Fibre technicians join optical cables in streets, cabinets and up ladders. They need a portable, battery-powered core alignment fusion splicer: a machine that lines up two glass fibres by their cores, welds them in an electric arc, tests the joint and shrinks a protective sleeve over it.

The user has a fibre in each hand, so starting the weld, taking out the joint and heating the sleeve must not call for a third. Worn electrodes are changed on site without tools. The arc must be dead whenever it can be touched. The machine gets rained on, knocked over and carried by a strap.

The maker builds field instruments. It can pay for tooling once, but has a small bench crew and nobody to lap or fit parts by hand.

| Need | Target or limit |
|---|---|
| Volume | 8,000 a year |
| Size, shut for carrying, over everything | 210 wide × 190 deep × 165 mm high |
| Mass with battery | 3.2 kg at most |
| Fibres | glass 0.08 to 0.15 mm, coating up to 3 mm, 5 to 16 mm stripped bare |
| Loss, ordinary single-mode fibre | 0.05 dB typical |
| Pull test on each joint | 2 N |
| Sleeves | up to 66 × 6 mm, shrunk within 30 s |
| Battery | 100 joints with sleeves, one every 4 minutes; swapped without tools |
| Screen | 4 inch or more, readable sitting or standing |
| Weather | −10 to 50 °C, damp air, IP52 when shut |
| Tripod | 1/4-20 UNC |
| Works cost | 800 euros at most |

# The design

**What the fibre asks for**

A loss of 0.05 dB means seeing the cores and moving the glass by well under a micrometre. The machine therefore needs two views of the joint, two sideways movements, a fine feed along the fibre and a shelter from wind. Everything that positions glass should sit on one stiff part, and the plastic body should only carry that part.

**Two views in 190 mm of depth**

The views must cross at right angles. One microscope pointing down and one lying level is the obvious layout. But each reaches 66 mm from the fibre with its camera. In front, the level one would be in the way of the hands; behind, the sleeve heater starts at 40 mm. Moving the heater back 26 mm makes a 169 mm deep machine 195 mm deep, over the limit. One microscope with a mirror in the lid saves a camera, but the picture then depends on how the lid closes. I tilt both microscopes 45 degrees downward, one to the front and one to the rear, under the deck. Two lamps in the front cover shine through the fibre into them.

**Moving a groove without slides**

Each fibre lies in a bought zirconia V-groove on an arm that bends at a neck 1.4 mm thick. The neck is 26 mm behind the fibre and 26 mm below it, so the groove moves along a 45 degree line. The same mount turned half round moves along the other diagonal. Each camera sees one groove's movement square on, and one mould makes both mounts.

An M3 × 0.35 screw lifts the arm 47 mm from the neck. Three quarters of a turn is 0.26 mm, which gives 0.26 × 36.8/47 = 0.2 mm each way at the groove. A piezo stack stretches about a thousandth of its length, so the full 0.52 mm at the screw would need half a metre of stack or a second lever, plus a high-voltage driver. The cost limit rules that out in favour of a small geared stepper. A spring 37 mm from the neck presses the arm down with 1.36 N/mm × 3.7 mm = 5 N, or 4 N at the screw in mid-travel.

The mount is glass-filled PBT. Nylon that grew only 0.2 % in damp air would shift a groove 37 mm from its neck by 0.07 mm.

**Feeding and pulling**

Each coating is clamped to a zinc stage on two 4 mm rods. One bore is reamed to 4.03 mm and guides; the other, at 4.06 mm, only stops rotation, so nobody has to fit the pair. A 30:1 geared stepper turns a 0.35 mm pitch screw, 0.6 micrometres a step, over 2.65 mm of travel. The spring that takes up backlash must beat the 2 N pull test everywhere. At its slackest it gives 0.284 N/mm × 8.7 mm = 2.5 N.

The clamp's shoe carries two rubber pads on two springs: 2 × 0.64 N/mm × 3.9 mm = 5 N. It rises 3.1 mm for thick coatings, where the force reaches 8.9 N. A magnet holds the lid shut with an estimated 8.5 N at 24.6 mm from the pivot, or 209 N mm. The shoe at 16 mm and the opening spring push back with about 151 N mm.

**Letting go without a third hand**

One large lid would keep the wind out, but the fibre clamps would then need a drive of their own to open. I use two covers. The front one swings 138 degrees clear. The rear one opens 15 degrees, and when it rocks 14 degrees further its hooks lift both clamp lids off their magnets. Springs then throw the lids open.

Both covers use the same bought gear motor, whose clutch slips at 250 N mm if a finger is caught. The front cover's 36:20 gears leave 250/1.8 = 139 N mm against the 101 it needs, of which the second cover switch takes 0.3 N × 37 mm = 11. The rear cover needs up to 160, which those gears could not give, so it has a 1:1 pair of sector gears.

The arc supply has power only while the shut front cover presses two switches in series, one at each end. Each plunger stands behind a wall that keeps fingers off.

**Arc and electrodes**

The 2 mm tungsten electrodes lie in moulded grooves. The button on each rests against a wall 16.5 mm from the fibre and the rod is 15.75 mm long, so the gap sets itself: 2 × 0.75 = 1.5 mm. One thumbscrew draws a clear cover down on each rod and presses it on a brass contact. The seats are flame-retardant PBT.

**A heater that is hot in seconds**

The mass to be warmed decides the time. The trough is 0.3 mm aluminium sheet over a 0.5 mm ceramic element. Together they take about 1.1 J/K, so 180 K costs 200 J, or 7 s at 30 W before the sleeve and losses. I estimate 12 s in all, and 20 s on a flat pack. Rubber jaws hold the fibre, and a motor rolls a clear shutter over the sleeve.

**Screen, power and body**

A screen set in the deck would lie under the open front cover just when fibres are being laid. I hang a 5 inch display at the front on two 0.3 N m friction hinges. Even 0.4 kg with its centre 50 mm out asks for only 0.2 N m of their 0.6.

One joint every 4 minutes, with 30 s at 45 W and the rest at an estimated 8 W, would take 3.0 kJ, and a hundred 84 Wh. An eight-cell pack holds 14.4 × 6.38 = 92 Wh, but cold cells give less. So the whole machine sleeps between joints and wakes when a fibre is laid in, as both hands are full; at 5 W instead of 8, a hundred take 67 Wh. The pack slides out sideways after a finger frees its latch.

**Making 8,000**

Base, housing, side panels and monitor shells are moulded in PC-ABS, with thin even walls, draft and slides for side holes. Covers, tray and clamps are glass-filled nylon, for stiffness at the hinges. The heater's base and hood are PPS, and its shutter is PPSU. Deck and chassis are aluminium die castings, so they need 1.5 degrees of draft or more on most walls; only holes that locate or hold something are drilled, reamed or tapped, in a jig. Keepers, shields and contacts are stamped. The tripod insert, nuts and barrels are turned. Bumpers and guards are moulded rubber. The foam end seals are cut 4 mm high, but drawn at the 3 mm to which the shut front cover squeezes them. Optics, motors, ceramics, cells, display and arc supply are bought to catalogue sizes.

**Order of assembly**

1. Build the chassis: microscopes, aligners, mounts and stages. Bond both grooves in line on one master pin, which replaces hand fitting. Add the electrode seats.
2. Build up the deck with tray, cover drives, chassis, rear cover, heater, monitor and front cover, then clamps and electrodes.
3. Fit insert, battery plug and corner guards to the base, and main board, arc supply and panels to the housing. Screw the two together.
4. Plug in all leads with the deck standing beside the open housing. Screw it down, bond on the side bumpers, slide in the pack and calibrate.

**Check**

- Size: met, 189 × 169 × 149 mm with the strap rings standing out, within 210 × 190 × 165.
- Mass: to be weighed; I expect no more than 2.8 kg.
- Glass 0.08 to 0.15 mm: the V-grooves take it all, but 0.08 mm glass stands only 0.007 mm above the block, so whether the pressers reach it is to be tested. If they don't, the block needs a shallower V.
- Coating and bare length: partly met. The clamp opens 3.1 mm and still grips at 16 mm bare. Coatings over 0.25 mm lie above the groove's axis and need the long strip. At 5 mm bare, the coating ends 0.05 mm outside the groove's flared mouth, which is only 0.2 mm long; a 0.6 mm mouth would reach 0.35 mm over the coating. The mouth can't start sooner, since the presser's tip comes down only 0.25 mm behind it. Whether 0.05 mm is room enough, and whether so short a mouth still guides the fibre, is to be tested, and failing that the presser's tip must be thinner than 2 mm, so that the mouth can start sooner; I ask the buyer whether the long strip will do for thick coatings.
- Loss: to be tested; it also depends on firmware, which is separate work.
- Pull: the motor and screw are sized for 2 N, but the spring's surplus of 0.5 N must also cover the friction on the rods, and at its slackest it doesn't. The fibre pulls 13.5 mm above the rods and the spring pushes 7.5 mm below, so each end of the 16 mm guide bears (2 × 13.5 + 2.5 × 7.5)/16 = 2.9 N, and a friction of only 0.1 takes 0.6 N. The feed spring must be stiffer, then tested. The pads' grip needs a friction of 0.4 and is to be tested.
- Sleeve: the 68 × 6.2 mm trough takes it. The shutter's wall is 1.1 mm thick, as a 1.5 mm one would clear a 6 mm sleeve by only 0.1 mm, which the play of its shafts can use up; the thinner wall leaves 0.1 + 0.4 = 0.5 mm. The 30 s is to be tested, most of all on a flat pack.
- Battery: tool-free swap met; 100 joints to be tested. The 92 Wh cover the estimated 67 Wh when warm; whether the sleep keeps the rest to 5 W, and whether cold cells still give enough, is to be tested at −10 °C.
- Screen: met, 5 inch, tilting through 124 degrees.
- Weather: to be tested. IP52 rests on lips, drains, foam and grommets without gaskets, which is my trade for easy opening; if dust or water gets in, the lips must have them.
- Knocks and strap: to be tested.
- Tripod: met, a 1/4-20 UNC brass insert 7.5 mm long.
- Electrode change: met, with one thumbscrew each.
- Dead arc: to be tested with either switch stuck. A single switch, if it stuck, would leave the electrodes live in the open, so either of the two in series cuts the supply, and the machine refuses to weld unless both open with the cover. The model has the switches and their leads to the main board, but not yet the circuit that joins them, which the main board must have before this test.
- Free hands: clamps, jaws and powered covers allow it; to be tested with the firmware.
- Cost: not costed; parts and bench work must be priced against the 800 euros before release. Steppers instead of piezos, moulded flexures, repeated parts turned half round and one pattern of cover motor serve it.
- Volume: the tooling suits 8,000 a year. On one shift that is a machine about every 15 minutes, so the bench time has still to be worked out for the small crew.

design.py (build123d, millimetres) builds the pieces and their assembly, and ends with product, the parts list, where each made piece names the folder of its shop programs. Its other words: bodies: what moves as one, the first standing still; joins: how the copies of a body hold; joints: a tree, each at 0 in the pose drawn; stops: copies that meet at the end of a range; couples: gears, screws, belts and cables; followers: pushed along until they touch; springs: their two ends; cables: drawn only; order: each copy with the way it comes from, and how far; show: about six seconds of the product at work; limbs: a latch, tab or flap that bends as part of its piece; yearly: how many are made in a year; spec: the ratings, loads, sizes and flows of such a product; tools: tool points with their payload. Part 1 of 4:

FILE: design.py
"""The fibre runs along x."""

import math
from functools import cache

from build123d import *
from build123d.topology import topo_explore_connected_faces


# Body, from the floor
DECK = 116
BASE_PLAN = [(70, -65), (79.5, -55.5), (79.5, 67.5), (70, 77)]
BASE_FOOT, BASE_TOP, BASE_WALL = 2, 62, 2.2
BASE_RIM = [(-70, 40), (-58, 40), (-55, 45), (56, BASE_TOP), (66, BASE_TOP), (73, 40), (80, 40)]
HOUSING_PLAN = [(68, -62), (76.5, -53.5), (76.5, 65.5), (68, 74)]
HOUSING_ROOM = [(67, -59.6), (73.2, -52.5), (73.2, 64.5), (67, 71.6)]
HOUSING_FOOT, HOUSING_TOP, HOUSING_FLOOR = 37, 109, 39.4
HOUSING_FOLDS = [(-14, -1.5), (29.5, 43.5)]  # the wall folds in under each deck screw
BASE_SCREWS = [(x, y) for x in (-62, 62) for y in (-50, 62)]
PANEL_X, PANEL_T = 75, 1.6
PANEL_SCREWS = [(-46, 82), (-46, 56), (56, 90), (56, 68)]
STRAP_Y, STRAP_Z, STRAP_PITCH, STRAP_WIRE, STRAP_REACH, STRAP_WIDTH, STRAP_R, STRAP_GAP = 14, 97, 23, 2.5, 15, 13, 3.5, 0.3
STRAP_T, STRAP_GROOVE = 4, 3
STRAP_SCREWS = [(STRAP_Y + s * STRAP_PITCH / 2, STRAP_Z) for s in (-1, 1)]
SIDE_SCREWS = PANEL_SCREWS + STRAP_SCREWS
PORT_W, PORT_Z = 84, (45.5, 63)  # clears the 8.5 thick overmould of a USB Mini-B plug
TRIPOD_Y, TRIPOD_D, TRIPOD_L, TRIPOD_THREAD, TRIPOD_FLANGE = 6, 9.5, 7.5, 6.35, (12.5, 1.5)  # 1/4-20 UNC tripod socket
PACK_X, PACK_Y, PACK_Z, PACK_LID = (-62, 79), (-35, 49), (11, 36.5), 2
PLUG_Z, SOCKET_NOTCH, LATCH_ROOT, LATCH_END, LATCH_Y, LATCH_H, LATCH_SWING = 26, 10.2, 58, 88, -39.3, 10, 5.5
LEAD_WINDOW = (-71, -60, TRIPOD_Y + 2, TRIPOD_Y + 15)  # in the housing's floor, for the battery lead
DRAINS = [(-40, TRIPOD_Y), (40, TRIPOD_Y), (0, -55), (0, 67)]
BOARD_X, BOARD_Y, BOARD_Z, BOARD_T = 56, (-26, 70), 47.5, 1.6
BOARD_SCREWS = [(-51, -21), (51, -21), (-51, 64), (51, 64), (0, 47)]
SOCKETS = {  # on the main board
    "front motor": (-40, -21), "left camera": (-24, -21), "lamps": (-11.5, -21), "arc": (-2, -21), "left focus": (9.5, -21), "display": (23, -21), "right align": (38, -21),
    "left interlock": (-23, -6), "right interlock": (36, 5), "left keypad": (-49, -11), "left feed": (-49.5, -2), "left detector": (-49.5, 7), "right keypad": (49.5, -11), "right feed": (49.5, -2), "right detector": (49.5, 7),
    "battery": (-48.5, 18), "left align": (-34, 21), "right focus": (-20, 21), "right camera": (16, 21), "rear motor": (35, 21), "heater motor": (48.5, 21), "heater": (-34, 40),
    "left home": (22, 5), "right home": (22, -3), "chassis": (22, -11.5)}
ARC_Y, ARC_Z, ARC_EARS = -43, 45, 30

# Monitor, from its hinge
MONITOR_Y, MONITOR_Z, MONITOR_R, KNUCKLE_X, MONITOR_SWING = -76.5, 97, 7, 26.7, 124
MONITOR_X, MONITOR_H, MONITOR_FRONT, MONITOR_BACK = 69, (-90, -9), -7.5, 8
SCREEN_X, SCREEN_Z = 55, (-77, -15)
DISPLAY_LEAD, HEATER_LEAD, GROMMET_D = (10, 97), (-22, 64.5), 10  # the plugs pass the bare holes
MONITOR_SCREWS = [(0, -5), (-63, -16), (63, -16), (-63, -70), (63, -70), (-33, -85), (33, -85)]
NECK_SCREWS, NECK_SEAT = [(-17.5, -8), (17.5, -8)], 4.8  # from behind
TORQUE_PLAN, TORQUE_SLOT, TORQUE_X, TORQUE_T = [(-5, -11.5, 1), (5, -11.5, 1), (5, 4.5, 4.5), (-5, 4.5, 4.5)], (4.02, 5.1), 21.9, 2

# From here on, heights are from the top of the deck and plans from the splice
DECK_PLAN = [(66, -76), (76, -61), (77.5, -52), (77.5, 30), (76.5, 74), (72, 78.5)]
DECK_T, DECK_DEPTH, WELL = 2.5, DECK - HOUSING_TOP, 4
DECK_SCREWS = [(x, y) for x in (-71, 71) for y in (-9.5, 39)]
RAIL_SCREWS, WELL_SCREWS, WELL_T, LAMP_RUN = [(-31, -70.5), (31, -70.5)], [(-21, -45), (21, -45)], 2.2, -13
BUMPER_FOOT, BUMPER_OUT = -11.8, [(71, -78.5), (82, -59), (85, -46), (85, 30), (79.5, 78), (73, 83)]
BUMPER_IN = [(65, -80), (65, -76), (72.5, -64), (75, -55), (76, 30), (74.5, 50), (71, 76), (71, 85)]
KEYPAD, KEYPAD_T = [(35, -71), (35, -41), (72.5, -41), (72.5, -60.5), (66, -71)], 0.8
FIBRE, RIM, TRAY_T = 4, 6, 1.5
BAY_SCREWS = [(x, y) for x in (-54, 54) for y in (-16, 16)]
BAY_PLAN = [(32, -23.7), (35, -21.9), (60, -21.9), (60, 24.5)]

# Wind covers and their drives
HINGE_Y, FRONT_SWING, REAR_SWING, COVER_WALL, BARREL_R = 29.5, 138, 15, 1.6, 7.3
WING_TOP, HUMP_TOP = 18, 30.5
REAR_OVER, REAR_SILL, DAM, HOOK_X = 14, 4.4, 2.4, 20  # the rear cover rocks on past open to lift the clamp lids
CAP_SCREWS = [(-47, 5), (47, 5), (-39, -8), (39, -8)]
CARRIER_SCREWS, CARRIER_TOP, LAMP_S, LAMP, LAMP_LEAD = [(-6.5, 6.6), (6.5, 6.6)], 23.4, 20, (16, 6, 0.8), -6.3
MODULE, SMALL, LARGE, GEAR_FACE = 0.5, 20, 36, 4
GEAR_CENTRES = MODULE * (SMALL + LARGE) / 2
SECTOR, SECTOR_W = (SMALL + LARGE) // 2, 7
SHAFT_D, SHAFT_FLAT, SHAFT_L, PIN_D, PLAY = 3, 1, 26, 1.5, 0.2  # 3 mm D shaft, as on N20 gearboxes
DRIVE_X, GEAR_X, GEAR_WINDOW, MOTOR_HOLES, COVER_MOTOR_L, SHUTTER_MOTOR_L = 44, 47.8, 57.8, 4.5, 33, 29
SET_SCREW, INTERLOCK = (1.6, 3.5), (59.2, 7.4)
CLAMP_COIL, PIVOT_COIL = (0.45, 1.6, 10, 0.5), (0.3, 1.35, 11, 0.35)  # wire, radius, turns, pitch
CLAMP_LEGS, PIVOT_LEGS = ((20, 2.6), (-40, 5.6)), ((5 + FRONT_SWING, 5.7), (-40, 5.1))

# Splicing line
GROOVE_X, PRESSER_TIP, PRESSER_FOOT, PRESSER_D, TIP_D, TIP_L = 3.5, 2.9, 6.9, 4, 2, 7
ELECTRODE_GAP, ELECTRODE_D, SEAT_Y, BUTTON_Y, THUMB = 1.5, 2, (6.3, 19.5), 16.5, (4.3, 13)
CONTACT_T, CONTACT_Y, CONTACT_X, CONTACT_LEG, CONTACT_HOLE = 0.5, (8.9, 13.9), (-6.8, 0.9), 4, 1.2
CLAMP_X, CLAMP_W, CLAMP_PIN, CLAMP_SWING, CLAMP_FOOT = 21, 7.3, (-16, 6.5), 100, -0.5
CLAMP_SCREWS, KEEPER_SCREWS, KEEPER_Z, KEEPER_T, KEEPER_SEAT = (-4.1, 4.1), [(-3.4, 8), (3.4, 8)], 5.7, 2.5, 10
KEEPER_HALF, CLAMP_PEGS = [(7, 4.5, 1), (7, 11, 1), (3.5, 11, 1), (3.5, 14.3, 1)], [(0, -8.5), (0, 8.5)]  # with a tail for the rear cover's hook
MAGNET, MAGNET_Y, SHOE, SHOE_TOP, SHOE_SPRINGS, LID_ROOF, LID_SKIRT = (10, 3, 3), 8.6, (5.6, 2.8), 9.5, (-2.85, 2.85), 12.6, 4.4
SHOE_PIN, SHOE_LUG, FINGER_Z, PINCH, ANVIL = (-4.7, KEEPER_Z + KEEPER_T - PIN_D / 2), (1.5, 5.2), (3.95, 4.75), 0.35, FIBRE - 0.1
SLIDER_PIN, SLIDER_TRAVEL, REST_SCREW, DETECTOR_X = (-10.8, 9.6), 3, 35.5, 31.6
ARM_X, ARM_T, ARM_PLAN = 28.5, 1.2, [(-2.4, -2.6, 1.5), (18, -2.6, 0.6), (18, -0.9, 0.6), (1, 2.4, 2), (-3.4, 3.9, 0.6)]
ARM_MAGNET, ARM_MAGNET_AT = (3, 3, 2), (30, -6.7, 1.8)
CLAMP_PIN_D, CLAMP_PIN_L, CLAMP_PIN_HEAD, CLAMP_PIN_GROOVE = 2, 17.5, (3.6, 0.8), (1.5, 0.85, 1.3)  # groove for a DIN 6799 clip
PAD, SEAL, SEAL_X, SEAL_SQUEEZE = (3.3, 3, 1), (3, 9, 4), 58, 0.25
SEAL_SEATS = [FIBRE + s * SEAL[2] * (1 - SEAL_SQUEEZE) for s in (-1, 1)]  # the foam is cut to SEAL, but drawn as the shut cover squeezes it
PLATE_W, PLATE_H, PLATE_T, PLATE_HOLE, PLATE_HOLES, STRIKE, STRIKE_HOLE = 24, 6, 0.5, 3.5, 8.5, (7, 4.5), 1.5

# Feed, alignment and microscopes
CHASSIS_TOP, CHASSIS_T = -28, 3
FEED_Z, ROD_Y, ROD_Z, FEED_FACE, FEED_HOLES, FEED_RANGE = -17, 7.5, -9.5, 44, 9.5, (-0.4, 2.25)
FEED_MOTOR_L, ROD_SCREW_X, BOND_SCREW = 19, 42, (40, 24)
LEAD_D, LEAD_PITCH, NUT_D, NUT_L, NUT_FLANGE, NUT_X = 3, 0.35, 5.02, 4, (6.5, 1.5), 38.15
MOUNT_X, MOUNT_W, NECK, TOE_Z = 12.5, 7, (26, -22), -24
ALIGN_Y, PRELOAD_Y, FOOT_SCREWS, FOOT_PINS, ALIGN_SCREW_L, ALIGN_GEAR_Z, ALIGN_TURN = -21, -11, (37, 42), (33.5, 45.5), 15, -37, 270
ALIGN_LINE, ALIGN_TAIL, FOOT_BORE, FOOT_SLOT = -35, 6, 2.03, 2.6
HOME_SENSORS = [(35.4, 0, 0), (MOUNT_X, -27.3, 90)]  # of the feed and of the groove: x, y, turn
ALIGN_MOTOR = (MOUNT_X + GEAR_CENTRES * math.cos(math.radians(ALIGN_LINE)), ALIGN_Y + GEAR_CENTRES * math.sin(math.radians(ALIGN_LINE)))
SEAT_SCREW, SEAT_FOOT = (20, 15), -5
SCOPE_TAB, SCOPE_END, SCOPE_D, SCOPE_NOSE, SCOPE_LENS = (36, 39.5), 62, 15, 12, 8
# outer diameter, wire, active coils, free length, fitted length
FEED_SPRING, MOUNT_SPRING, PRESSER_SPRING = (7, 0.5, 7, 24, 14.9), (3.8, 0.45, 7, 12.7, 9), (3.6, 0.25, 6, 5, 4.3)
SHOE_SPRING, PRESSER_LIFT = (3.6, 0.35, 6, 10.4, 6.5), 1.9

# Sleeve heater
HEATER_FRONT = [(68, -2), (67.5, 16), (57, 30)]
HOOD_FRONT, HOOD_Y, HOOD_TOP = [(68, -2), (67.5, 16.5), (56, 31.5)], (55.5, 77), 31.5
HOOD_PAD, HOOD_BARS = [(31.5, HOOD_Y[0] + 0.7), (31.5, 62), (23.3, 62), (23.3, 68.5)], (40.5, 45.5, 50.5)
SHUTTER, SHUTTER_R, SHUTTER_ARC, SHUTTER_LEAN, SHUTTER_SWING, SHUTTER_LINE = (59, 16), 13.3, (8, -38), 20, 45, -50
HEATER_MOTOR = (SHUTTER[0] + MODULE * SMALL * math.cos(math.radians(SHUTTER_LINE)), SHUTTER[1] + MODULE * SMALL * math.sin(math.radians(SHUTTER_LINE)))
TROUGH_Y, TROUGH_Z, TROUGH_L, TROUGH_W, TROUGH_H = 52.1, 18, 68, 6.2, 3.5  # takes a 66 x 6 sleeve
TROUGH_T, TROUGH_R, TROUGH_TAB, TROUGH_RELIEF, TROUGH_HOLE = 0.3, 0.5, (-10.5, 4.5, 8.7), (1, 2.3), 2.6
TROUGH_SCREWS, ELEMENT = [(-8, 58.3), (2, 58.3)], (54, 5, 0.5)
END_CLAMP = [(0, 0), (2.6, 0), (2.6, 2.5), (2.2, 11.3), (1.5, 11.3), (-0.2, 9), (-0.2, 6.4), (0, 2.5)]  # a jaw, from the fibre's plane
END_CLAMP_X, END_CLAMP_Z, END_CLAMP_T, LEDGE = 59.8, 12, 3, 18.4
HEATER_SCREWS, HOOD_SCREWS = [(-59, 64), (59, 64)], [(-12, 68.7), (12, 68.7)]

SMALL_PILOT, PILOT, BIG_PILOT = 1.25, 1.75, 2.3  # for 1.6, 2.2 and 3 mm tapping screws
RIB_ROOT, GATE_ROOM, DIE_DRAFT = 0.5, 0.7, 2  # radius at the foot of moulded ribs, room over a gate mark, draft of the die castings
SIDES, X, Y, Z = (-1, 1), Vector(1, 0, 0), Vector(0, 1, 0), Vector(0, 0, 1)
CUT, KEEP = Mode.SUBTRACT, Mode.INTERSECT


# Outlines and features

def rect(u0, u1, v0, v1):
    return [(u0, v0), (u1, v0), (u1, v1), (u0, v1)]


def sym(half):
    """The whole outline from its right half."""
    return [*half, *((-u, *rest) for u, *rest in reversed(half) if u)]


def inset(outline, by):
    """The outline moved inward, its corner radii with it."""
    spots = [Vector(*p[:2]) for p in outline]
    turn = math.copysign(1, sum(a.cross(b).Z for a, b in zip(spots, spots[1:] + spots[:1])))
    moved = []
    for p, a, b, c in zip(outline, spots[-1:] + spots, spots, spots[1:] + spots[:1]):
        m, n = (Z.cross(d).normalized() * turn for d in (b - a, c - b))
        q = b + (m + n) * (by / (1 + m.dot(n)))
        moved.append((q.X, q.Y, *(r - by * math.copysign(1, m.cross(n).Z * turn) for r in p[2:])))
    return moved


def prism(outline, start, end, r=0, draft=0, axis="z", tip=0):
    """An outline of corners (u, v) or (u, v, radius), extruded along an axis; it narrows from start by the draft, and tip rounds its end."""
    spot = lambda u, v, w: Vector({"x": (w, u, v), "y": (u, w, v), "z": (u, v, w)}[axis])
    corners = [(spot(*p[:2], start), p[2] if len(p) > 2 else r) for p in outline]
    face = Face(Wire.make_polygon([at for at, _ in corners]))
    for at, radius in corners:
        if radius > 0:
            face = face.fillet_2d(radius, [min(face.vertices(), key=lambda v: (Vector(v) - at).length)])
    way = spot(0, 0, end - start)
    solid = Solid.extrude(face, way)
    walls = [f for f in solid.faces() if abs(f.normal_at().dot(way)) < 1e-6]
    solid = solid.draft(walls, Plane(spot(0, 0, start), z_dir=way), draft) if draft else solid
    return solid.fillet(tip, solid.edges().filter_by(on_level(end, spot(0, 0, 1)))) if tip else solid


def twin(*solids):
    return [*solids, *(s.mirror(Plane.YZ) for s in solids)]


def pad(outline, start, end, r=0, draft=1, axis="z", mode=Mode.ADD, both=False):
    solid = prism(outline, start, end, r, draft, axis)
    add(twin(solid) if both else solid, mode=mode)


def pocket(*args, **kwargs):
    pad(*args, mode=CUT, **kwargs)


def peg(at, way, d, length, draft=0):
    plane, tip = Plane(at, z_dir=way), d / 2 - length * math.tan(math.radians(draft))
    return Solid.make_cone(d / 2, tip, length, plane) if draft else Solid.make_cylinder(d / 2, length, plane)


def bosses(spots, d, start, end, draft=1, mode=Mode.ADD):
    add([peg((*p, start), Z * (end - start), d, abs(end - start), draft) for p in spots], mode=mode)


def holes(spots, d, start, end, draft=0):
    bosses(spots, d, start, end, draft, CUT)


def cove(piece, r, where=lambda edge: True):
    """Rounds the inside corners, of 30 degrees and more, that the piece has so far."""
    def hollow(edge):
        normals = [Face(face).normal_at(edge @ 0.5) for face in topo_explore_connected_faces(edge)]
        across = normals[0] - normals[-1]
        return across.length > 0.5 and piece.part.is_inside(edge @ 0.5 + across * 0.02)
    fillet(piece.edges().filter_by(where).filter_by(hollow), r)


def on_level(height, up=Z):
    return lambda edge: all(abs((edge @ t).dot(up) - height) < 0.01 for t in (0, 0.5, 1))


def rib(profile, x0, x1, r=0, draft=0.7):
    """A side profile between two x, whose flanks lean in from its lowest point (out, by a negative draft)."""
    low = min(p[1] for p in profile)
    return prism(profile, x0 - 1, x1 + 1, r, axis="x") & prism(rect(x0, x1, -200, 200), low, max(p[1] for p in profile) + 0.5, draft=draft)


def lug(y, z, r, foot):
    """The side profile of a bearing lug, round over its axis and drafted down to its foot."""
    return [(y - r - 0.03 * (z + r - foot), foot), (y + r + 0.03 * (z + r - foot), foot), (y + r, z + r, r - 0.05), (y - r, z + r, r - 0.05)]


def hull(side, front, wall=0):
    """What lies within a side and a front profile, less a wall."""
    return prism(inset(side, wall), -100, 100, axis="x") & prism(inset(sym(front), wall - 0.05), -100, 100, axis="y")


def flatted(length, play=0):
    """The section of the D shafts, along z, with its flat toward +x."""
    return peg((0, 0, 0), Z, SHAFT_D + play, length) & prism(rect(-3, SHAFT_FLAT + play / 2, -3, 3), 0, length)


def axle(x, y, z, side, turn=0):
    """A place whose z runs along the fibre toward that side, turned about it."""
    return Location(Plane((x, y, z), Y.rotate(Axis.X, turn), X * side))


def drilled(table):
    """Cuts a drill jig's holes; threads stand at their major diameter."""
    for h in table:
        add(peg(Vector(h["at"]) - Vector(h["along"]), h["along"], h.get("tap") or h.get("ream") or h["d"], h["depth"] + 1), mode=CUT)


def side_cores(cores):
    add([core for slide in cores.values() for core in slide], mode=CUT)


def motor_holes(y, z, side):
    return [peg((side * (DRIVE_X - 1), y + dy, z), X * side, d, 70) for dy, d in ((0, 4.1), (-MOTOR_HOLES, 1.8), (MOTOR_HOLES, 1.8))]


# Body

BAY_MOUTH = [(LATCH_Y, PACK_Z[0]), (PACK_Y[1], PACK_Z[0]), (PACK_Y[1], PACK_Z[1]), (PACK_Y[0], PACK_Z[1]), (PACK_Y[0], PACK_Z[0] + LATCH_H + 0.3), (LATCH_Y, PACK_Z[0] + LATCH_H + 0.3)]
BASE_CORES = {"+X": [prism(inset(BAY_MOUTH, -0.3), 75, 130, axis="x")]}


def make_base(cores=BASE_CORES):
    floor = BASE_FOOT + BASE_WALL
    with BuildPart() as base:
        pad(sym(BASE_PLAN), BASE_TOP, BASE_FOOT)
        pocket(inset(sym(BASE_PLAN), BASE_WALL), BASE_TOP, floor)
        cove(base, BASE_WALL / 2)
        pocket([*BASE_RIM, (80, 70), (-70, 70)], -90, 90, draft=0, axis="x")
        bosses(BASE_SCREWS, 12.5, floor, HOUSING_FOOT)
        holes(BASE_SCREWS, 8.3, BASE_FOOT, HOUSING_FOOT - 2.5, 1)
        holes(BASE_SCREWS, 3.3, HOUSING_FOOT - 3, HOUSING_FOOT)
        shoulder = BASE_FOOT + TRIPOD_L - TRIPOD_FLANGE[1]
        bosses([(0, TRIPOD_Y)], 14.5, floor, shoulder)
        pad(rect(-0.8, 0.8, PACK_Y[0] + 10, PACK_Y[1] - 10), floor, shoulder, draft=0.6)
        holes([(0, TRIPOD_Y)], TRIPOD_D, BASE_FOOT, shoulder)
        holes(DRAINS, 2, BASE_FOOT, floor)
        for y in (PACK_Y[0] + 10, PACK_Y[1] - 10):  # battery bay: rails, guides and end wall
            pad(rect(PACK_X[0] - 1, 77, y - 0.8, y + 0.8), floor, PACK_Z[0], draft=0.6)
        for s, y in zip(SIDES, PACK_Y):
            flared = [(PACK_X[0] - 1, -0.15), (38, -0.15), (52, 4.5), (52, 6.3), (38, 1.65), (PACK_X[0] - 1, 1.65)]
            pad([(x, y + s * out) for x, out in flared], floor, 22, draft=0.6)
            pad(rect(PACK_X[0] - 1.9, PACK_X[0] - 0.2, TRIPOD_Y + s * 10.05, TRIPOD_Y + s * 12), PLUG_Z, PLUG_Z + 4, draft=0.6)  # locates the plug
        pad(rect(PACK_X[0] - 2.2, PACK_X[0] + 0.1, PACK_Y[0] - 2.5, PACK_Y[1] + 2.5), floor, PLUG_Z, draft=0.6)
        for y in (TRIPOD_Y - 7, TRIPOD_Y + 7):  # buttresses under and behind the blade plug
            pad(rect(PACK_X[0] - 8, PACK_X[0] - 1, y - 1, y + 1), floor, PLUG_Z, draft=0.6)
            pad(rect(PACK_X[0] - 8, PACK_X[0] - 4.88, y - 1, y + 1), floor, PLUG_Z + 6, draft=0.6)
        cove(base, RIB_ROOT, on_level(floor))
        side_cores(cores)
    return base.part


RIB_HOLLOWS = [rect(y - 1.8, y + 1.8, max([v + 3.2 for u, v in SIDE_SCREWS if u == y and v < z], default=41), z - 3.2) for y, z in SIDE_SCREWS]  # behind the panels

HOUSING_CORES = {way: [prism(rect(-58, 70, 30, 120), s * PANEL_X, s * 120, axis="x"), *(peg((s * 67, y, z), X * s, BIG_PILOT, 9) for y, z in SIDE_SCREWS),
                       *(prism(hollow, s * 76, s * 70.3, r=1.2, draft=1, axis="x", tip=0.9) for hollow in RIB_HOLLOWS)] for way, s in (("-X", -1), ("+X", 1))}
HOUSING_CORES["+Y"] = [prism(rect(-PORT_W / 2, PORT_W / 2, *PORT_Z), 70.3, 120, axis="y")]
HOUSING_CORES["-Y"] = [peg((DISPLAY_LEAD[0], -58, DISPLAY_LEAD[1]), -Y, GROMMET_D, 60)]

def make_housing(cores=HOUSING_CORES):
    with BuildPart() as housing:
        pad(sym(HOUSING_PLAN), HOUSING_TOP, HOUSING_FOOT, draft=0.7)
        pocket(sym(HOUSING_ROOM), HOUSING_TOP, HOUSING_FLOOR, draft=0.7)
        for y0, y1 in HOUSING_FOLDS:
            pad(rect(63.5, 74.5, y0 - 2.3, y1 + 2.3), HOUSING_FLOOR, HOUSING_TOP, draft=0.7, both=True)
            pocket(rect(65.9, 80, y0, y1), HOUSING_FOOT, HOUSING_TOP - 2.5, draft=0.7, both=True)
        cove(housing, 1.2)
        bosses(DECK_SCREWS, 5, HOUSING_TOP - 2.5, HOUSING_TOP - 8)
        holes(DECK_SCREWS, PILOT, HOUSING_TOP, HOUSING_TOP - 8)
        for y, z in PANEL_SCREWS[::2] + STRAP_SCREWS:
            pad(rect(67.5, 74.5, y - 3.6, y + 3.6), HOUSING_FLOOR, z + 3.5, draft=0.6, both=True)
        cove(housing, RIB_ROOT)
        bosses(BASE_SCREWS, 6.2, HOUSING_FLOOR, 46.5)
        holes(BASE_SCREWS, BIG_PILOT, 45, HOUSING_FOOT)
        for spots, top in ((BOARD_SCREWS, BOARD_Z), ([(s * ARC_EARS, ARC_Y) for s in SIDES], ARC_Z)):
            bosses(spots, 5.2, HOUSING_FLOOR, top)
            holes(spots, PILOT, top, HOUSING_FLOOR)
        pocket(rect(*LEAD_WINDOW), HOUSING_FLOOR, HOUSING_FOOT, r=2, draft=0)
        side_cores(cores)
    return housing.part


def make_side_panel(side):
    with BuildPart() as panel:
        pad([(-52, 43), (64, 60), (64, 106), (-52, 106)], 0, side * PANEL_T, r=2, draft=0, axis="x")
        for z in (71, 82):
            pocket(rect(-38, 45, z - 0.6, z + 0.6), side * PANEL_T, side * (PANEL_T - 0.4), r=0.5, draft=0, axis="x")
        add([peg((-2, y, z), X, 3.3, 4) for y, z in SIDE_SCREWS], mode=CUT)
    return panel.part


def make_corner_guard():
    """Wraps a corner of the base, whose sides would meet at its origin, and is its foot."""
    with BuildPart() as guard:
        plan = [(-24, -24), (2, -24), (2, -8.7, 4), (-8.7, 2, 4), (-24, 2)]
        pad(plan, 0, 32, draft=0)
        pad(plan, 32, 39, draft=9)
        pocket([(-40, -40), (0, -40), (0, -9.5), (-9.5, 0), (-40, 0)], BASE_TOP, BASE_FOOT)
        pocket([(-25, -25), (-9, -25), (-25, -9)], 0, 3, draft=0)
        pocket([(-30, -30), (-11, -30), (-11, -11), (-30, -11)], 0, 3, draft=0)
    return guard.part


def make_strap_bracket():
    """Its back lies on the side panel; the strap ring swings in its groove."""
    with BuildPart() as bracket:
        pad(rect(-15, 15, -4, 4), 0, STRAP_T, r=3)
        pad(rect(-3, 3, -3.9, 3.9), 0, STRAP_T + 1.2, r=1)
        pocket(rect(-8, 8, -STRAP_GROOVE / 2, STRAP_GROOVE / 2), 0, STRAP_GROOVE, draft=0)
        pocket(rect(3.2, 8, -STRAP_GROOVE / 2 - 0.1, 5), 0, STRAP_T + 2, both=True)
        holes([(s * STRAP_PITCH / 2, 0) for s in SIDES], 3.3, 0, STRAP_T, 0.6)
    return bracket.part


def make_strap_ring():
    with BuildPart() as ring:
        with BuildLine():
            FilletPolyline((STRAP_GAP, 0), (STRAP_WIDTH / 2, 0), (STRAP_WIDTH / 2, STRAP_REACH), (-STRAP_WIDTH / 2, STRAP_REACH), (-STRAP_WIDTH / 2, 0), (-STRAP_GAP, 0), radius=STRAP_R)
        with BuildSketch(Plane.YZ.offset(STRAP_GAP)):
            Circle(STRAP_WIRE / 2)
        sweep()
    return ring.part


def make_port_cap():
    with BuildPart() as cap:
        w, h = PORT_W / 2, (PORT_Z[1] - PORT_Z[0]) / 2
        pad(rect(-w - 2, w + 2, -h - 2, h + 2), 0, 1.5, r=2, draft=0)
        pad(rect(-w - 0.3, w + 0.3, -h - 0.3, h + 0.3), 0, -2.2, draft=0)  # a lip that grips the opening
        pocket(rect(-w + 1, w - 1, -h + 1, h - 1), 0, -2.2, draft=0)
        pad(rect(-6, 6, -1, 1), 1.5, 4, r=0.8)
    return cap.part


def make_tripod_insert():
    """Goes in from inside, so that the tripod's screw draws its flange onto the base."""
    with BuildPart() as insert:
        bosses([(0, 0)], TRIPOD_D + 0.04, 0, TRIPOD_L, 0)
        chamfer(insert.edges().sort_by(Axis.Z)[0], 0.4)
        bosses([(0, 0)], TRIPOD_FLANGE[0], TRIPOD_L, TRIPOD_L - TRIPOD_FLANGE[1], 0)
        Hole(TRIPOD_THREAD / 2)
    return insert.part


def make_battery_case():
    top, y = PACK_Z[1] - PACK_LID, LATCH_Y
    with BuildPart() as case:
        pad(rect(*PACK_X, *PACK_Y), top, PACK_Z[0], r=3, draft=0.7)
        pocket(inset(rect(*PACK_X, *PACK_Y), 1.8), top, PACK_Z[0] + 1.8, r=1.2, draft=0.7)
        cove(case, 0.9)
        pocket(rect(PACK_X[0] - 1, PACK_X[0] + 3, TRIPOD_Y - SOCKET_NOTCH, TRIPOD_Y + SOCKET_NOTCH), top, PLUG_Z)
        pad(rect(PACK_X[0] + 4.6, PACK_X[0] + 6.15, TRIPOD_Y - 11, TRIPOD_Y + 11), PACK_Z[0] + 1.8, top - 1, draft=0.6)  # backs the socket and keeps it off the cells
        latch = [(LATCH_ROOT - 4, PACK_Y[0] + 1), (LATCH_ROOT - 2.4, y), (71, y), (75.4, y - 1.5), (76.2, y - 1.5), (76.2, y), (LATCH_END, y), (LATCH_END, y + 2), (LATCH_ROOT, y + 2), (LATCH_ROOT, PACK_Y[0] + 1)]
        pad(latch, PACK_Z[0] + LATCH_H, PACK_Z[0], draft=0.6)
    return case.part


def make_battery_lid():
    low = PACK_Z[1] - PACK_LID
    with BuildPart() as lid:
        pad(rect(*PACK_X, *PACK_Y), low, PACK_Z[1], r=3, draft=0)
        pad(rect(PACK_X[1] - 4, PACK_X[1] + 9, TRIPOD_Y - 15, TRIPOD_Y + 15), low, PACK_Z[1], r=3, draft=0)  # pull tab
        for y in (PACK_Y[0] + 2.5, PACK_Y[1] - 2.5):
            pad(rect(PACK_X[0] + 5, PACK_X[1] - 5, y - 0.6, y + 0.6), low, low - 1.2, draft=0)
        pad(rect(PACK_X[1] - 3.1, PACK_X[1] - 1.9, PACK_Y[0] + 6, PACK_Y[1] - 6), low, low - 1.2, draft=0)
    return lid.part


def make_main_board():
    with BuildPart() as board:
        pad(rect(-BOARD_X, BOARD_X, *BOARD_Y), 0, BOARD_T, draft=0)
        holes(BOARD_SCREWS, 2.7, 0, BOARD_T)
    return board.part


# Monitor

RAIL_CORES = {way: [peg((s * 26.9, 0, 0), X * s, 10, 8), peg((s * 110, 0, 0), X * -s, 11.8, 76, 0.6)] for way, s in (("-X", -1), ("+X", 1))}
RAIL_CORES["-Y"] = twin(prism(rect(37, 58, -3.6, 0.4), -40, 0, r=1.5, axis="y") - peg((0, 0, 0), X, 2 * MONITOR_R - 0.6, 70))  # a sunk panel in each barrel


def make_hinge_rail(cores=RAIL_CORES):
    top, spots = HOUSING_TOP - MONITOR_Z, [(x, y - MONITOR_Y) for x, y in RAIL_SCREWS]
    with BuildPart() as rail:
        add(peg((-66, 0, 0), X, 2 * MONITOR_R, 132))
        pad([(1.6, top), (14, top), (13.9, 7.4), (8.5, 7.4), (6.9, -1), (1.5, 0)], -66, 66, draft=0, axis="x")
        pad(sym([(KNUCKLE_X + 0.3, 7.4), (KNUCKLE_X + 0.46, -8), (64.8, -8), (65, top)]), -8, 15, draft=0, axis="y", mode=KEEP)
        pocket(rect(-62.5, 62.5, 3.3, 12.2), top, 9.2, draft=0)
        bosses(spots, 6, 7.4, top, 0)
        holes(spots, PILOT, top, 3.5)
        side_cores(cores)
    return rail.part


def monitor_shell(depth):
    """One half of the monitor, with its half of the knuckle and the seats of the hinge shafts."""
    way, outline = math.copysign(1, depth), rect(-MONITOR_X, MONITOR_X, *MONITOR_H)
    with BuildPart() as shell:
        pad(outline, 0, depth, r=6, draft=3, axis="y")
        chamfer(shell.faces().sort_by(Axis.Y)[-(depth > 0)].edges(), 1)
        neck = lambda r, x: prism([(-r, -12), (r, -12), (r, r, r - 0.01), (-r, r, r - 0.01)], -x, x, axis="x") & prism(rect(-x, x, -13, 9), 0, way * 9, draft=1, axis="y")
        add(neck(MONITOR_R, KNUCKLE_X))
        pocket(inset(outline, 2), 0, depth - 2 * way, r=4, draft=3, axis="y")
        cove(shell, 0.8, on_level(depth - 2 * way, Y))
        add(neck(MONITOR_R - 2, KNUCKLE_X - 2.5), mode=CUT)
        add(twin(prism(rect(16, 18.2, -10, 6), way * 6, 0, draft=1, axis="y") & neck(MONITOR_R - 1, KNUCKLE_X)))
        pocket(rect(15, 28, -2.5, 2.5), 0, way * 2, draft=0, axis="y", both=True)
    return shell.part


def make_monitor_bezel():
    shell = monitor_shell(MONITOR_FRONT)
    with BuildPart() as bezel:
        add(shell)
        pocket(inset(rect(-SCREEN_X, SCREEN_X, *SCREEN_Z), -1.5), MONITOR_FRONT, MONITOR_FRONT + 1.5, draft=45, axis="y")
        pocket(rect(-SCREEN_X, SCREEN_X, *SCREEN_Z), MONITOR_FRONT, 0, draft=0, axis="y")
        add([peg((x, MONITOR_FRONT + 1.5, z), Y, 8.4, -MONITOR_FRONT - 1.5, 1) for x, z in MONITOR_SCREWS])
        add([peg((x, -9, z), Y, d, length, draft) for x, z in MONITOR_SCREWS for d, length, draft in ((5, 5, 1), (2.7, 9, 1))], mode=CUT)
        add([peg((x, -6, z), Y, 5, 6, 1) for x, z in NECK_SCREWS])
        add([peg((x, 0, z), -Y, PILOT, 5.3) for x, z in NECK_SCREWS], mode=CUT)
        pocket(rect(13, 19, -7, 2), -8, -6.6, r=1, draft=0, axis="y", both=True)
    return bezel.part


def make_monitor_back():
    shell = monitor_shell(MONITOR_BACK)
    with BuildPart() as back:
        add(shell)
        add([peg((x, 6.5, z), -Y, 5, 6.5, 1) for x, z in MONITOR_SCREWS])
        pad(rect(31, 35, -89, -86), 6.5, 0, axis="y", both=True)
        add([peg((x, 0, z), Y, PILOT, 6 if x else 5.9) for x, z in MONITOR_SCREWS], mode=CUT)
        add([peg((x, 6.2, z), -Y, 8.4, 6.2, 1) for x, z in NECK_SCREWS])
        add([peg((x, 9, z), -Y, d, length, 1) for x, z in NECK_SCREWS for d, length in ((5, 9 - NECK_SEAT), (2.7, 9))], mode=CUT)
        pocket(rect(-DISPLAY_LEAD[0] - 2.5, -DISPLAY_LEAD[0] + 3.5, -4.7, -1.3), 8, 4, r=1, draft=0, axis="y")  # passes the display lead's plug
        for z in (-22, -70):  # ribs behind the display
            pad(rect(-50, 50, z - 0.7, z + 0.7), MONITOR_BACK - 2, 0, draft=0.6, axis="y")
        cove(back, RIB_ROOT, lambda edge: on_level(MONITOR_BACK - 2, Y)(edge) and abs(edge.center().X) < 51 and -75 < edge.center().Z < -20)
    return back.part


def make_torque_plate():
    """Keyed on a hinge shaft, it carries the torque to the shells on a long arm."""
    with BuildPart() as plate:
        pad(TORQUE_PLAN, 0, TORQUE_T, draft=0)
        add(block((*TORQUE_SLOT, TORQUE_T), 0.8), mode=CUT)
    return plate.part


GUARD_CORES = {"-Y": [peg((x, MONITOR_FRONT + 0.5, z), -Y, 5, 40) for x, z in MONITOR_SCREWS[-2:]]}


def make_monitor_guard(cores=GUARD_CORES):
    with BuildPart() as guard:
        pad([(-71.5, -92.5, 8.5), (71.5, -92.5, 8.5), (71.5, -76), (-71.5, -76)], MONITOR_FRONT - 2, MONITOR_BACK + 1.5, draft=0, axis="y")
        fillet(guard.edges().filter_by(Plane.XZ).filter_by(lambda e: e.center().Z < -77), 1.4)
        pocket(rect(-MONITOR_X, MONITOR_X, *MONITOR_H), MONITOR_FRONT, MONITOR_BACK, r=6, draft=0, axis="y")
        pocket(rect(-5, 5, -3, 3), MONITOR_H[0], MONITOR_H[0] - GATE_ROOM, r=1)  # clears the gate marks of both shells
        pocket(sym([(58, -81), (63, -75)]), -12, 12, draft=0, axis="y")
        side_cores(cores)
    return guard.part


# Deck

DECK_HOLES = [dict(at=(x, y, 0), along=(0, 0, -1), d=2.05, depth=9, tap=2.5) for x, y in HEATER_SCREWS]


def make_deck(table=DECK_HOLES):
    well = sym([(29, -65, 4), (34, -38.5, 1)])
    with BuildPart() as deck:
        pad(sym(DECK_PLAN), -DECK_DEPTH, 0, draft=2)
        pocket([(-77, -2.5), (-77, 1), (-73.3, 1)], -70, 70, draft=0, axis="x")
        pocket(sym([(67, -59.6), (74.3, -52), (74.3, 66), (68, 73.5)]), -DECK_DEPTH, -DECK_T, r=2, draft=4)
        pocket(rect(35.5, 61, -72.5, -63), -DECK_DEPTH, -DECK_T, r=2, draft=4, both=True)
        pocket(rect(-26, 26, -73, -68), -DECK_DEPTH, -DECK_T, r=2, draft=4)
        pad(inset(well, -WELL_T), -DECK_T, -WELL - WELL_T, draft=20)
        pocket(well, 0, -WELL, draft=12)
        bosses(DECK_SCREWS, 8, -DECK_T, -DECK_DEPTH, 4)
        pad([(60, -34.5, 4), (76, -34.5), (76, -23.5), (60, -23.5, 4)], -DECK_T, -4, draft=DIE_DRAFT, both=True)
        bosses(HEATER_SCREWS, 5.5, -DECK_T, -6, 4)
        pocket(rect(61.7, 73.3, -32.5, -25.5), 0, -2, r=3.2, draft=25, both=True)
        pocket(KEYPAD, 0, -KEYPAD_T, r=3, draft=DIE_DRAFT, both=True)
        pocket(rect(18, 20, -59, -50), -WELL, -WELL - 0.6, r=0.9, draft=DIE_DRAFT, both=True)
        window = [(DRIVE_X - 0.5, -21.2), (DRIVE_X - 0.5, -37.8), (GEAR_WINDOW, -37.8), (GEAR_WINDOW, -21.2), (50, -21.2), (50, -12.3), (55.5, -12.3)]
        pocket(sym(window + [(x, -y) for x, y in reversed(window)]), -DECK_T, 0, r=0.8, draft=-DIE_DRAFT)
        holes([HEATER_LEAD], GROMMET_D, -DECK_T, 0, -DIE_DRAFT)
        pocket(rect(48, 58, -45.5, -42.5), 0, -DECK_T, r=1.4, draft=DIE_DRAFT, both=True)  # keypad tails
        holes(DECK_SCREWS + RAIL_SCREWS, 5.2, 0, -2, 3)
        holes(DECK_SCREWS + RAIL_SCREWS, 2.9, -2, -DECK_DEPTH, 2)
        holes(BAY_SCREWS + HOOD_SCREWS, 2.8, -DECK_T, 0, -DIE_DRAFT)
        holes(WELL_SCREWS, 4.8, -WELL - 1, -WELL, -DIE_DRAFT)
        holes(WELL_SCREWS, 2.8, -WELL - WELL_T, -WELL, -DIE_DRAFT)
        pocket(rect(34.8, 40, -HINGE_Y - 3, -HINGE_Y + 3), 0, -0.6, r=1, draft=DIE_DRAFT, both=True)
        drilled(table)
    return deck.part


def make_cable_clamp():  # grips the lamp lead against the underside of the well
    x, y = WELL_SCREWS[1]
    with BuildPart() as clamp:
        pad(rect(-x - 3, x + 3, y - 3, y + 3), 0, -2.5, r=2.5, draft=0)
        bosses(WELL_SCREWS, 5, -2.5, -5.5)
        holes(WELL_SCREWS, PILOT, 0, -5.5)
        pocket(rect(LAMP_RUN - 0.7, LAMP_RUN + 0.7, y - 3, y + 3), 0, -0.4, draft=0)
    return clamp.part


def make_bumper(side):
    """The leather grain of its skin is etched in the mould."""
    with BuildPart() as bumper:
        pad(sym(BUMPER_OUT), BUMPER_FOOT, 2, r=5, draft=0)
        fillet(bumper.faces().sort_by(Axis.Z)[-1].edges(), 3.5)
        fillet(bumper.faces().sort_by(Axis.Z)[0].edges(), 1.5)
        pad([(side * x, y) for x, y in [*BUMPER_IN, (90, 85), (90, -80)]], -12, 3, draft=0, mode=KEEP)
        pocket(sym(DECK_PLAN), -DECK_DEPTH, 0, draft=2)
        pocket(sym(DECK_PLAN), -DECK_DEPTH, -13, draft=0)
        pocket(rect(-90, 90, 63, 64), 3, 1.4, draft=0)
    return bumper.part


TRAY_CORES = {way: [*(peg((s * (DRIVE_X - 1), y, RIM), X * s, SHAFT_D + PLAY, 70) for y in (-HINGE_Y, HINGE_Y)), peg((s * 8, -HINGE_Y, RIM), X * s, PIN_D + PLAY, 36), *motor_holes(s * HINGE_Y, RIM - GEAR_CENTRES, s)] for way, s in (("-X", -1), ("+X", 1))}

SEAL_PLAN = rect(SEAL_X - SEAL[0] / 2, SEAL_X + SEAL[0] / 2, -SEAL[1] / 2, SEAL[1] / 2)

def make_tray(cores=TRAY_CORES):
    floor = sym([(30.6, -37), (30.6, -23.7), *BAY_PLAN[:3], (60, 19), (62.5, 21), (62.5, 45.5, 12)])
    rim = sym([*BAY_PLAN[:3], (60, 20.5)])
    with BuildPart() as tray:
        pad(floor, 0, 3, draft=0)
        pocket(sym([(61, 22), (61, 44, 10.5)]), 3, TRAY_T, draft=0)
        pocket(rect(-70, 70, -40, 22), 3, TRAY_T, draft=0)
        add(prism(rim, TRAY_T, RIM, draft=1) - prism(inset(rim, 1.5), RIM, TRAY_T, draft=1))
        cove(tray, 0.4, lambda edge: on_level(TRAY_T)(edge) and edge.length > 2 and edge.center().Y > -23)
        for s in SIDES:  # baffles beside the stages
            pad([(34, s * 19.5), (35, s * 18), (47.5, s * 16.8), (50.2, s * 12), (56, s * 12), (56, s * 13.3), (51, s * 13.3), (48.3, s * 18), (36, s * 19.5)], TRAY_T, 4.5, draft=0, both=True)
        pad([(55, -13), (61.5, -13), (66.5, -9.5), (66.5, 9.5), (61.5, 13), (55, 13)], 0, RIM, both=True)  # ears, notched for the fibre
        pad([(60.6, -12.7), (61.4, -12.7), (66.2, -9.3), (66.2, 9.3), (61.4, 12.7), (60.6, 12.7)], RIM, 8, draft=3, both=True)
        for s in SIDES:
            pocket(rect(57, 64.3, *sorted((s * 6, s * 8.8))), 0, 4.4, both=True)
        pocket(rect(60, 70, -2.6, 2.6), 8, FIBRE - 1.6, draft=8, both=True)
        pocket(rect(54, 61, -1.8, 1.8), RIM, FIBRE - 1.6, draft=0, both=True)
        pocket(inset(SEAL_PLAN, -0.3), RIM, SEAL_SEATS[0], draft=0.6, both=True)
        holes([(s * INTERLOCK[0], INTERLOCK[1]) for s in SIDES], 1.6, RIM, 4)  # plungers and leads of the interlocks
        pocket(rect(-58, -54, 6.4, 8.4), 0, TRAY_T, draft=0, both=True)
        pad(rect(-58, -56.4, 5.2, 10.5), RIM, 8.4, both=True)  # keeps fingers off the plungers
        add(twin(rib(lug(-HINGE_Y, RIM, BARREL_R - 0.2, 0), DRIVE_X, 58)))  # gear barrels
        pad(rect(DRIVE_X, 58, -38, -21), 0, 1.2, draft=0, both=True)
        pad(rect(DRIVE_X + 0.1, 57.9, -23.2, -21.2), 0, RIM, draft=0.6, both=True)
        add(twin(rib(lug(-HINGE_Y, RIM, 5.85, -1), DRIVE_X + 2, 59)), mode=CUT)
        add(twin(rib(lug(HINGE_Y, RIM, 3.2, 0), DRIVE_X, DRIVE_X + 2), rib(lug(-HINGE_Y, RIM, 2.8, 0), 9, 11.5)))
        for s in SIDES:  # walls for the cover motors
            pad(rect(s * DRIVE_X, s * (DRIVE_X + 2), s * HINGE_Y - 7.2, s * HINGE_Y + 7.2), 0, -13.5, draft=0.55)
        pad(rect(-61.3, 61.3, 34.5, 37.5), TRAY_T, DAM, draft=0)  # dam and kerb under the rear cover, drains in the lip
        pad(rect(-54.5, DRIVE_X + 2, 33.7, 34.9), TRAY_T, 7.5, draft=0.6)
        pad(rect(DRIVE_X + 0.1, DRIVE_X + 1.9, 32, 34), TRAY_T, 7, draft=0.6, both=True)
        cove(tray, 0.4, lambda edge: edge.length > 80)
        for y in (27, 38):
            pocket(rect(56, 64, y, y + 2), 3, TRAY_T, draft=0, both=True)
        pocket(rect(DRIVE_X + 3, GEAR_WINDOW, HINGE_Y - 6, HINGE_Y + 6), 0, DAM, draft=0)
        pocket(rect(HOOK_X - 1.6, HOOK_X + 1.6, 11, 18.6), 0, TRAY_T, draft=0, both=True)
        pocket(rect(-3.2, 3.2, -33.5, -25.5), 0, TRAY_T, draft=0)
        pocket(sym([(9.4, -21), (9.4, -11), (10.8, -11), (10.8, -21), (29.2, -21), (29.2, -12), (55, -12), (55, 12), (10, 12), (10, 18.8)]), 0, TRAY_T, draft=0)
        pad(rect(-11.5, 11.5, 19.5, 21.3), TRAY_T, RIM)
        pocket(rect(-10, 10, 17, 20), RIM + 1, 0)
        cove(tray, 0.4, lambda edge: on_level(DAM)(edge) or on_level(TRAY_T)(edge) and 21 < edge.center().Y < 22)
        holes(BAY_SCREWS, 2.8, 0, TRAY_T)
        side_cores(cores)
    return tray.part


def make_barrel_cap():
    with BuildPart() as cap:
        pad(lug(0, 0, BARREL_R - 0.2, GATE_ROOM - RIM), 0, 1.3, draft=0)
        pad(lug(0, 0, 5.75, -RIM + 1.5), 0, -1, draft=0)
        bosses([(0, 0)], 5.8, 0, -5.8)
        holes([(0, 0)], SHAFT_D + PLAY, -5.8, -0.6)
    return cap.part


# Wind covers

def front_form(wall):
    """Wings and hump of the shut front cover."""
    wings = hull([(-27, 0), (-27, 9.5), (-12, WING_TOP, 4), (40, WING_TOP), (40, 0)], [(63, 0), (63, 11.5), (55, WING_TOP, 4)], wall)
    hump = hull([(-26, 0), (-25, 11), (-18, 26, 8), (-8, HUMP_TOP, 10), (40, HUMP_TOP), (40, 0)], [(35, 0), (32.5, 17), (24, HUMP_TOP, 6)], wall)
    return wings + hump


FRONT_CORES = {way: [axle(s * 30, -HINGE_Y, RIM, s, -90) * flatted(70, 0.1)] for way, s in (("-X", -1), ("+X", 1))}


def make_front_cover(cores=FRONT_CORES):
    roof, wing = HUMP_TOP - COVER_WALL, WING_TOP - COVER_WALL
    inside = front_form(COVER_WALL / 2) & prism(inset(sym(BAY_PLAN), COVER_WALL / 2), RIM, 32, draft=2)
    with BuildPart() as cover:
        add(front_form(0) & prism(sym(BAY_PLAN), RIM, 32, draft=2))
        knuckle = peg((31, -HINGE_Y, RIM), X, 11, 12.6) + prism(rect(-HINGE_Y, -21.2, RIM, 9.5), 31, 43.6, axis="x")
        add(twin(knuckle & prism([(31, RIM), (31.15, 0), (43.45, 0), (43.6, RIM), (43.45, 12), (31.15, 12)], -40, -20, axis="y")))
        add(front_form(COVER_WALL) & prism(inset(sym(BAY_PLAN), COVER_WALL), RIM, 32, draft=2), mode=CUT)
        cove(cover, COVER_WALL / 2, lambda edge: edge.length > 20 and not on_level(WING_TOP)(edge))
        pad(rect(-22.7, 22.7, 23.4, 24.3), HUMP_TOP - 2.2, WING_TOP, draft=0.7)
        pocket([(9, RIM - 1), (19, 15.9), (26, 15.9), (26, RIM - 1)], -62, 62, draft=0, axis="x")
        pocket(sym([(25.9, 15), (25.5, 16.9, 0.5), (16.7, 22.3, 10)]), 20.5, 26, draft=0, axis="y")  # arch, close over the shut rear cover
        pocket(sym([(10.85, 5), (10.75, 12.8)]), -26, -20, draft=0, axis="y")
        ribs = twin(prism(rect(19.3, 20.8, -20, 15), 31, 21, draft=0.6))
        ribs += [r for y in (-4, 3, 9.5) for r in twin(prism(rect(20, 45, y - 0.5, y + 0.5), 31, 14.9, draft=0) - front_form(COVER_WALL + 1))]
        ribs += twin(rib([(-24, 12.3), (-13.5, 9.8), (-12.5, 10.5), (-12.2, 28), (-24, 28)], ARM_X - 0.8, ARM_X + ARM_T + 0.2, draft=-0.6))  # tips the retention arms over
        posts = twin(peg((37, -17.3, 18), -Z, 3.8, 10.5, 1), peg((54, 11, 18), -Z, 3.6, 8, 1), prism(rect(34, 50, 11.5, 17.6), 18, 13, 1, 1), prism(inset(SEAL_PLAN, -0.2), 18, SEAL_SEATS[1], draft=0.6))
        posts += [peg((x, y, 18), -Z, 6, 6.4, 6) for x, y in CAP_SCREWS] + [peg((x, y, 31), -Z, 4.8, 31 - CARRIER_TOP, 1) for x, y in CARRIER_SCREWS]  # bosses give the cap screws their thread
        add([solid for part in ribs + posts for solid in (part & inside).solids()])
        cove(cover, RIB_ROOT, on_level(roof))
        bosses([(s * GROOVE_X, 0) for s in SIDES], 2.8, roof, PRESSER_FOOT + PRESSER_STEPS[-1][1] + PRESSER_LIFT, 0)
        pocket(rect(56, 61, -SEAL[1] / 2 - 0.1, SEAL[1] / 2 + 0.1), RIM, SEAL_SEATS[1], draft=0, both=True)
        pocket(rect(36, 48, 14.4, 16.4), 13, 15, draft=0, both=True)
        holes(CAP_SCREWS, PILOT, WING_TOP, 12.5)
        holes(CARRIER_SCREWS, PILOT, CARRIER_TOP, roof + 0.2)
        pad(sym([(22.5, 22.5), (22.5, 25, 1), (14, 27.8, 8)]), HUMP_TOP - 2.2, HUMP_TOP - 0.2, draft=0)  # finger tab
        pad([(47, 23), (55, 23), (54, 28.5), (50, 28.5)], WING_TOP - 1.9, WING_TOP - 0.3, draft=0, both=True)
        pad(rect(15.4, 16.6, 23, 26), HUMP_TOP - 2.2, HUMP_TOP - 4.2, draft=0, both=True)
        pocket(rect(-1.6, 1.6, 24.6, 26.6), HUMP_TOP - 3, HUMP_TOP, draft=0)
        pad(rect(12, 32, -HINGE_Y + 1.3, -23), RIM, RIM + 2.5, draft=0, both=True)
        for d, start, end in ((4, 0, 1.8), (SMALL_PILOT, 1.8, RIM)):
            holes([(s * 37.3, -HINGE_Y) for s in SIDES], d, start, end)
        holes([(s * 37.3, -HINGE_Y + 5.4) for s in SIDES], 4, 0, RIM, 1)
        side_cores(cores)
    return cover.part


def make_cover_cap():
    with BuildPart() as cap:
        add(front_form(-COVER_WALL) - front_form(0))
        pad(sym([(29, -26), (36, -17.5), (43, -17.5), (46, -13), (53.5, -13, 2), (53.5, 21.5, 3)]), 15.5, 34, mode=KEEP)
        skin = front_form(-3) - front_form(0.4 - COVER_WALL)
        add([prism(rect(x - 0.6, x + 0.6, -30, -9), 20, 34) & skin for x in (-15, -5, 5, 15)], mode=CUT)
        pocket(rect(38, 39.4, 1, 9), WING_TOP + 2, WING_TOP + 1.2, draft=0, both=True)
        holes(CAP_SCREWS, 2.5, WING_TOP - 1, WING_TOP + 2)
    return cap.part


def rear_form(wall):
    """Wings and arch of the open rear cover."""
    wings = hull([(10, -5), (10, 20.2), (35.5, 14.5, 3), (38.5, 8), (39, -5)], [(61, -5), (61, 13), (54, 21)], wall)
    arch = hull([(10, -5), (10, 31), (33, 20, 4), (36.5, 11), (37, -5)], [(26, -5), (25, 17.5), (13, 24.5, 20), (0, 25.7)], wall)
    return wings + arch


REAR_CORES = {way: [axle(s * 40, HINGE_Y, RIM, s, 90) * flatted(60, -0.03)] for way, s in (("-X", -1), ("+X", 1))}
REAR_LIP, REAR_BULKHEAD = 21.5, 22.8


def make_rear_cover(cores=REAR_CORES):
    plan = sym([(58, REAR_LIP), (58, 37.8, 5)])
    outside = prism(plan, REAR_SILL, 30, draft=1) + prism(plan, REAR_SILL, TRAY_T, draft=1)
    heel = HINGE_Y - (RIM - TRAY_T) * math.tan(math.radians(REAR_SWING / 2))
    hook = [(12.3, REAR_SILL), (16.8, REAR_SILL), (18, 9.2), (23, 9.2), (23, 11.4), (16, 11.4), (14.9, KEEPER_Z - 0.2), (12.3, KEEPER_Z - 0.2)]
    with BuildPart() as cover:
        add(rear_form(0) & outside)
        add(rear_form(COVER_WALL) & prism(sym([(58 - COVER_WALL, 15), (58 - COVER_WALL, 37.8 - COVER_WALL, 3.4)]), TRAY_T, 30, draft=1), mode=CUT)
        walls = [prism(rect(x0, x1, REAR_BULKHEAD - 0.15, REAR_BULKHEAD + 1.6), 27, 10, draft=0.6) for x0, x1 in ((-13.5, 13.5), (38.5, 47.5), (-47.5, -38.5))]
        walls += twin(*(prism(rect(x0, x1, HINGE_Y - 3.2, HINGE_Y + 3.2), 20, RIM - 3, draft=0.6) for x0, x1 in ((41.5, DRIVE_X), (52, 54.5))))
        walls += twin(prism(rect(HOOK_X - 1.4, HOOK_X + 1.4, 20, 24.5), 27, 9.2, draft=0.6) & outside)
        add([wall & rear_form(COVER_WALL / 2) for wall in walls])
        add((rear_form(-1) - rear_form(0.7)) & prism(sym([(53, 20), (51, REAR_LIP + 3)]), 10, 30), mode=CUT)  # lip under the front cover
        add(twin(rib([(13, 10.7), (22.5, 8.2), (22.5, 15.5), (21, 15.5), (13, 11.9)], 56.4, 57.85)))  # cheeks
        pocket([(40, 0), (40, REAR_SILL), (33.5, REAR_SILL), (heel, TRAY_T), (15, TRAY_T + (heel - 15) * math.tan(math.radians(REAR_SWING))), (15, 0)], -60, 60, draft=0, axis="x")
        add(twin(rib(hook, HOOK_X - 1.15, HOOK_X + 1.15, draft=0.6)))  # reach under the keepers of the clamp lids
        add(prism(rect(53.5, 56.5, 27, 30), 10, 25) - rear_form(0.5), mode=CUT)
        side_cores(cores)
    return cover.part


def make_arc_shield():
    with BuildPart() as shield:
        pad(rect(-PLATE_W / 2, PLATE_W / 2, -PLATE_H / 2, PLATE_H / 2), 0, PLATE_T, r=1.5, draft=0)
        holes([(s * PLATE_HOLES, 0) for s in SIDES], PLATE_HOLE, 0, PLATE_T)
    return shield.part
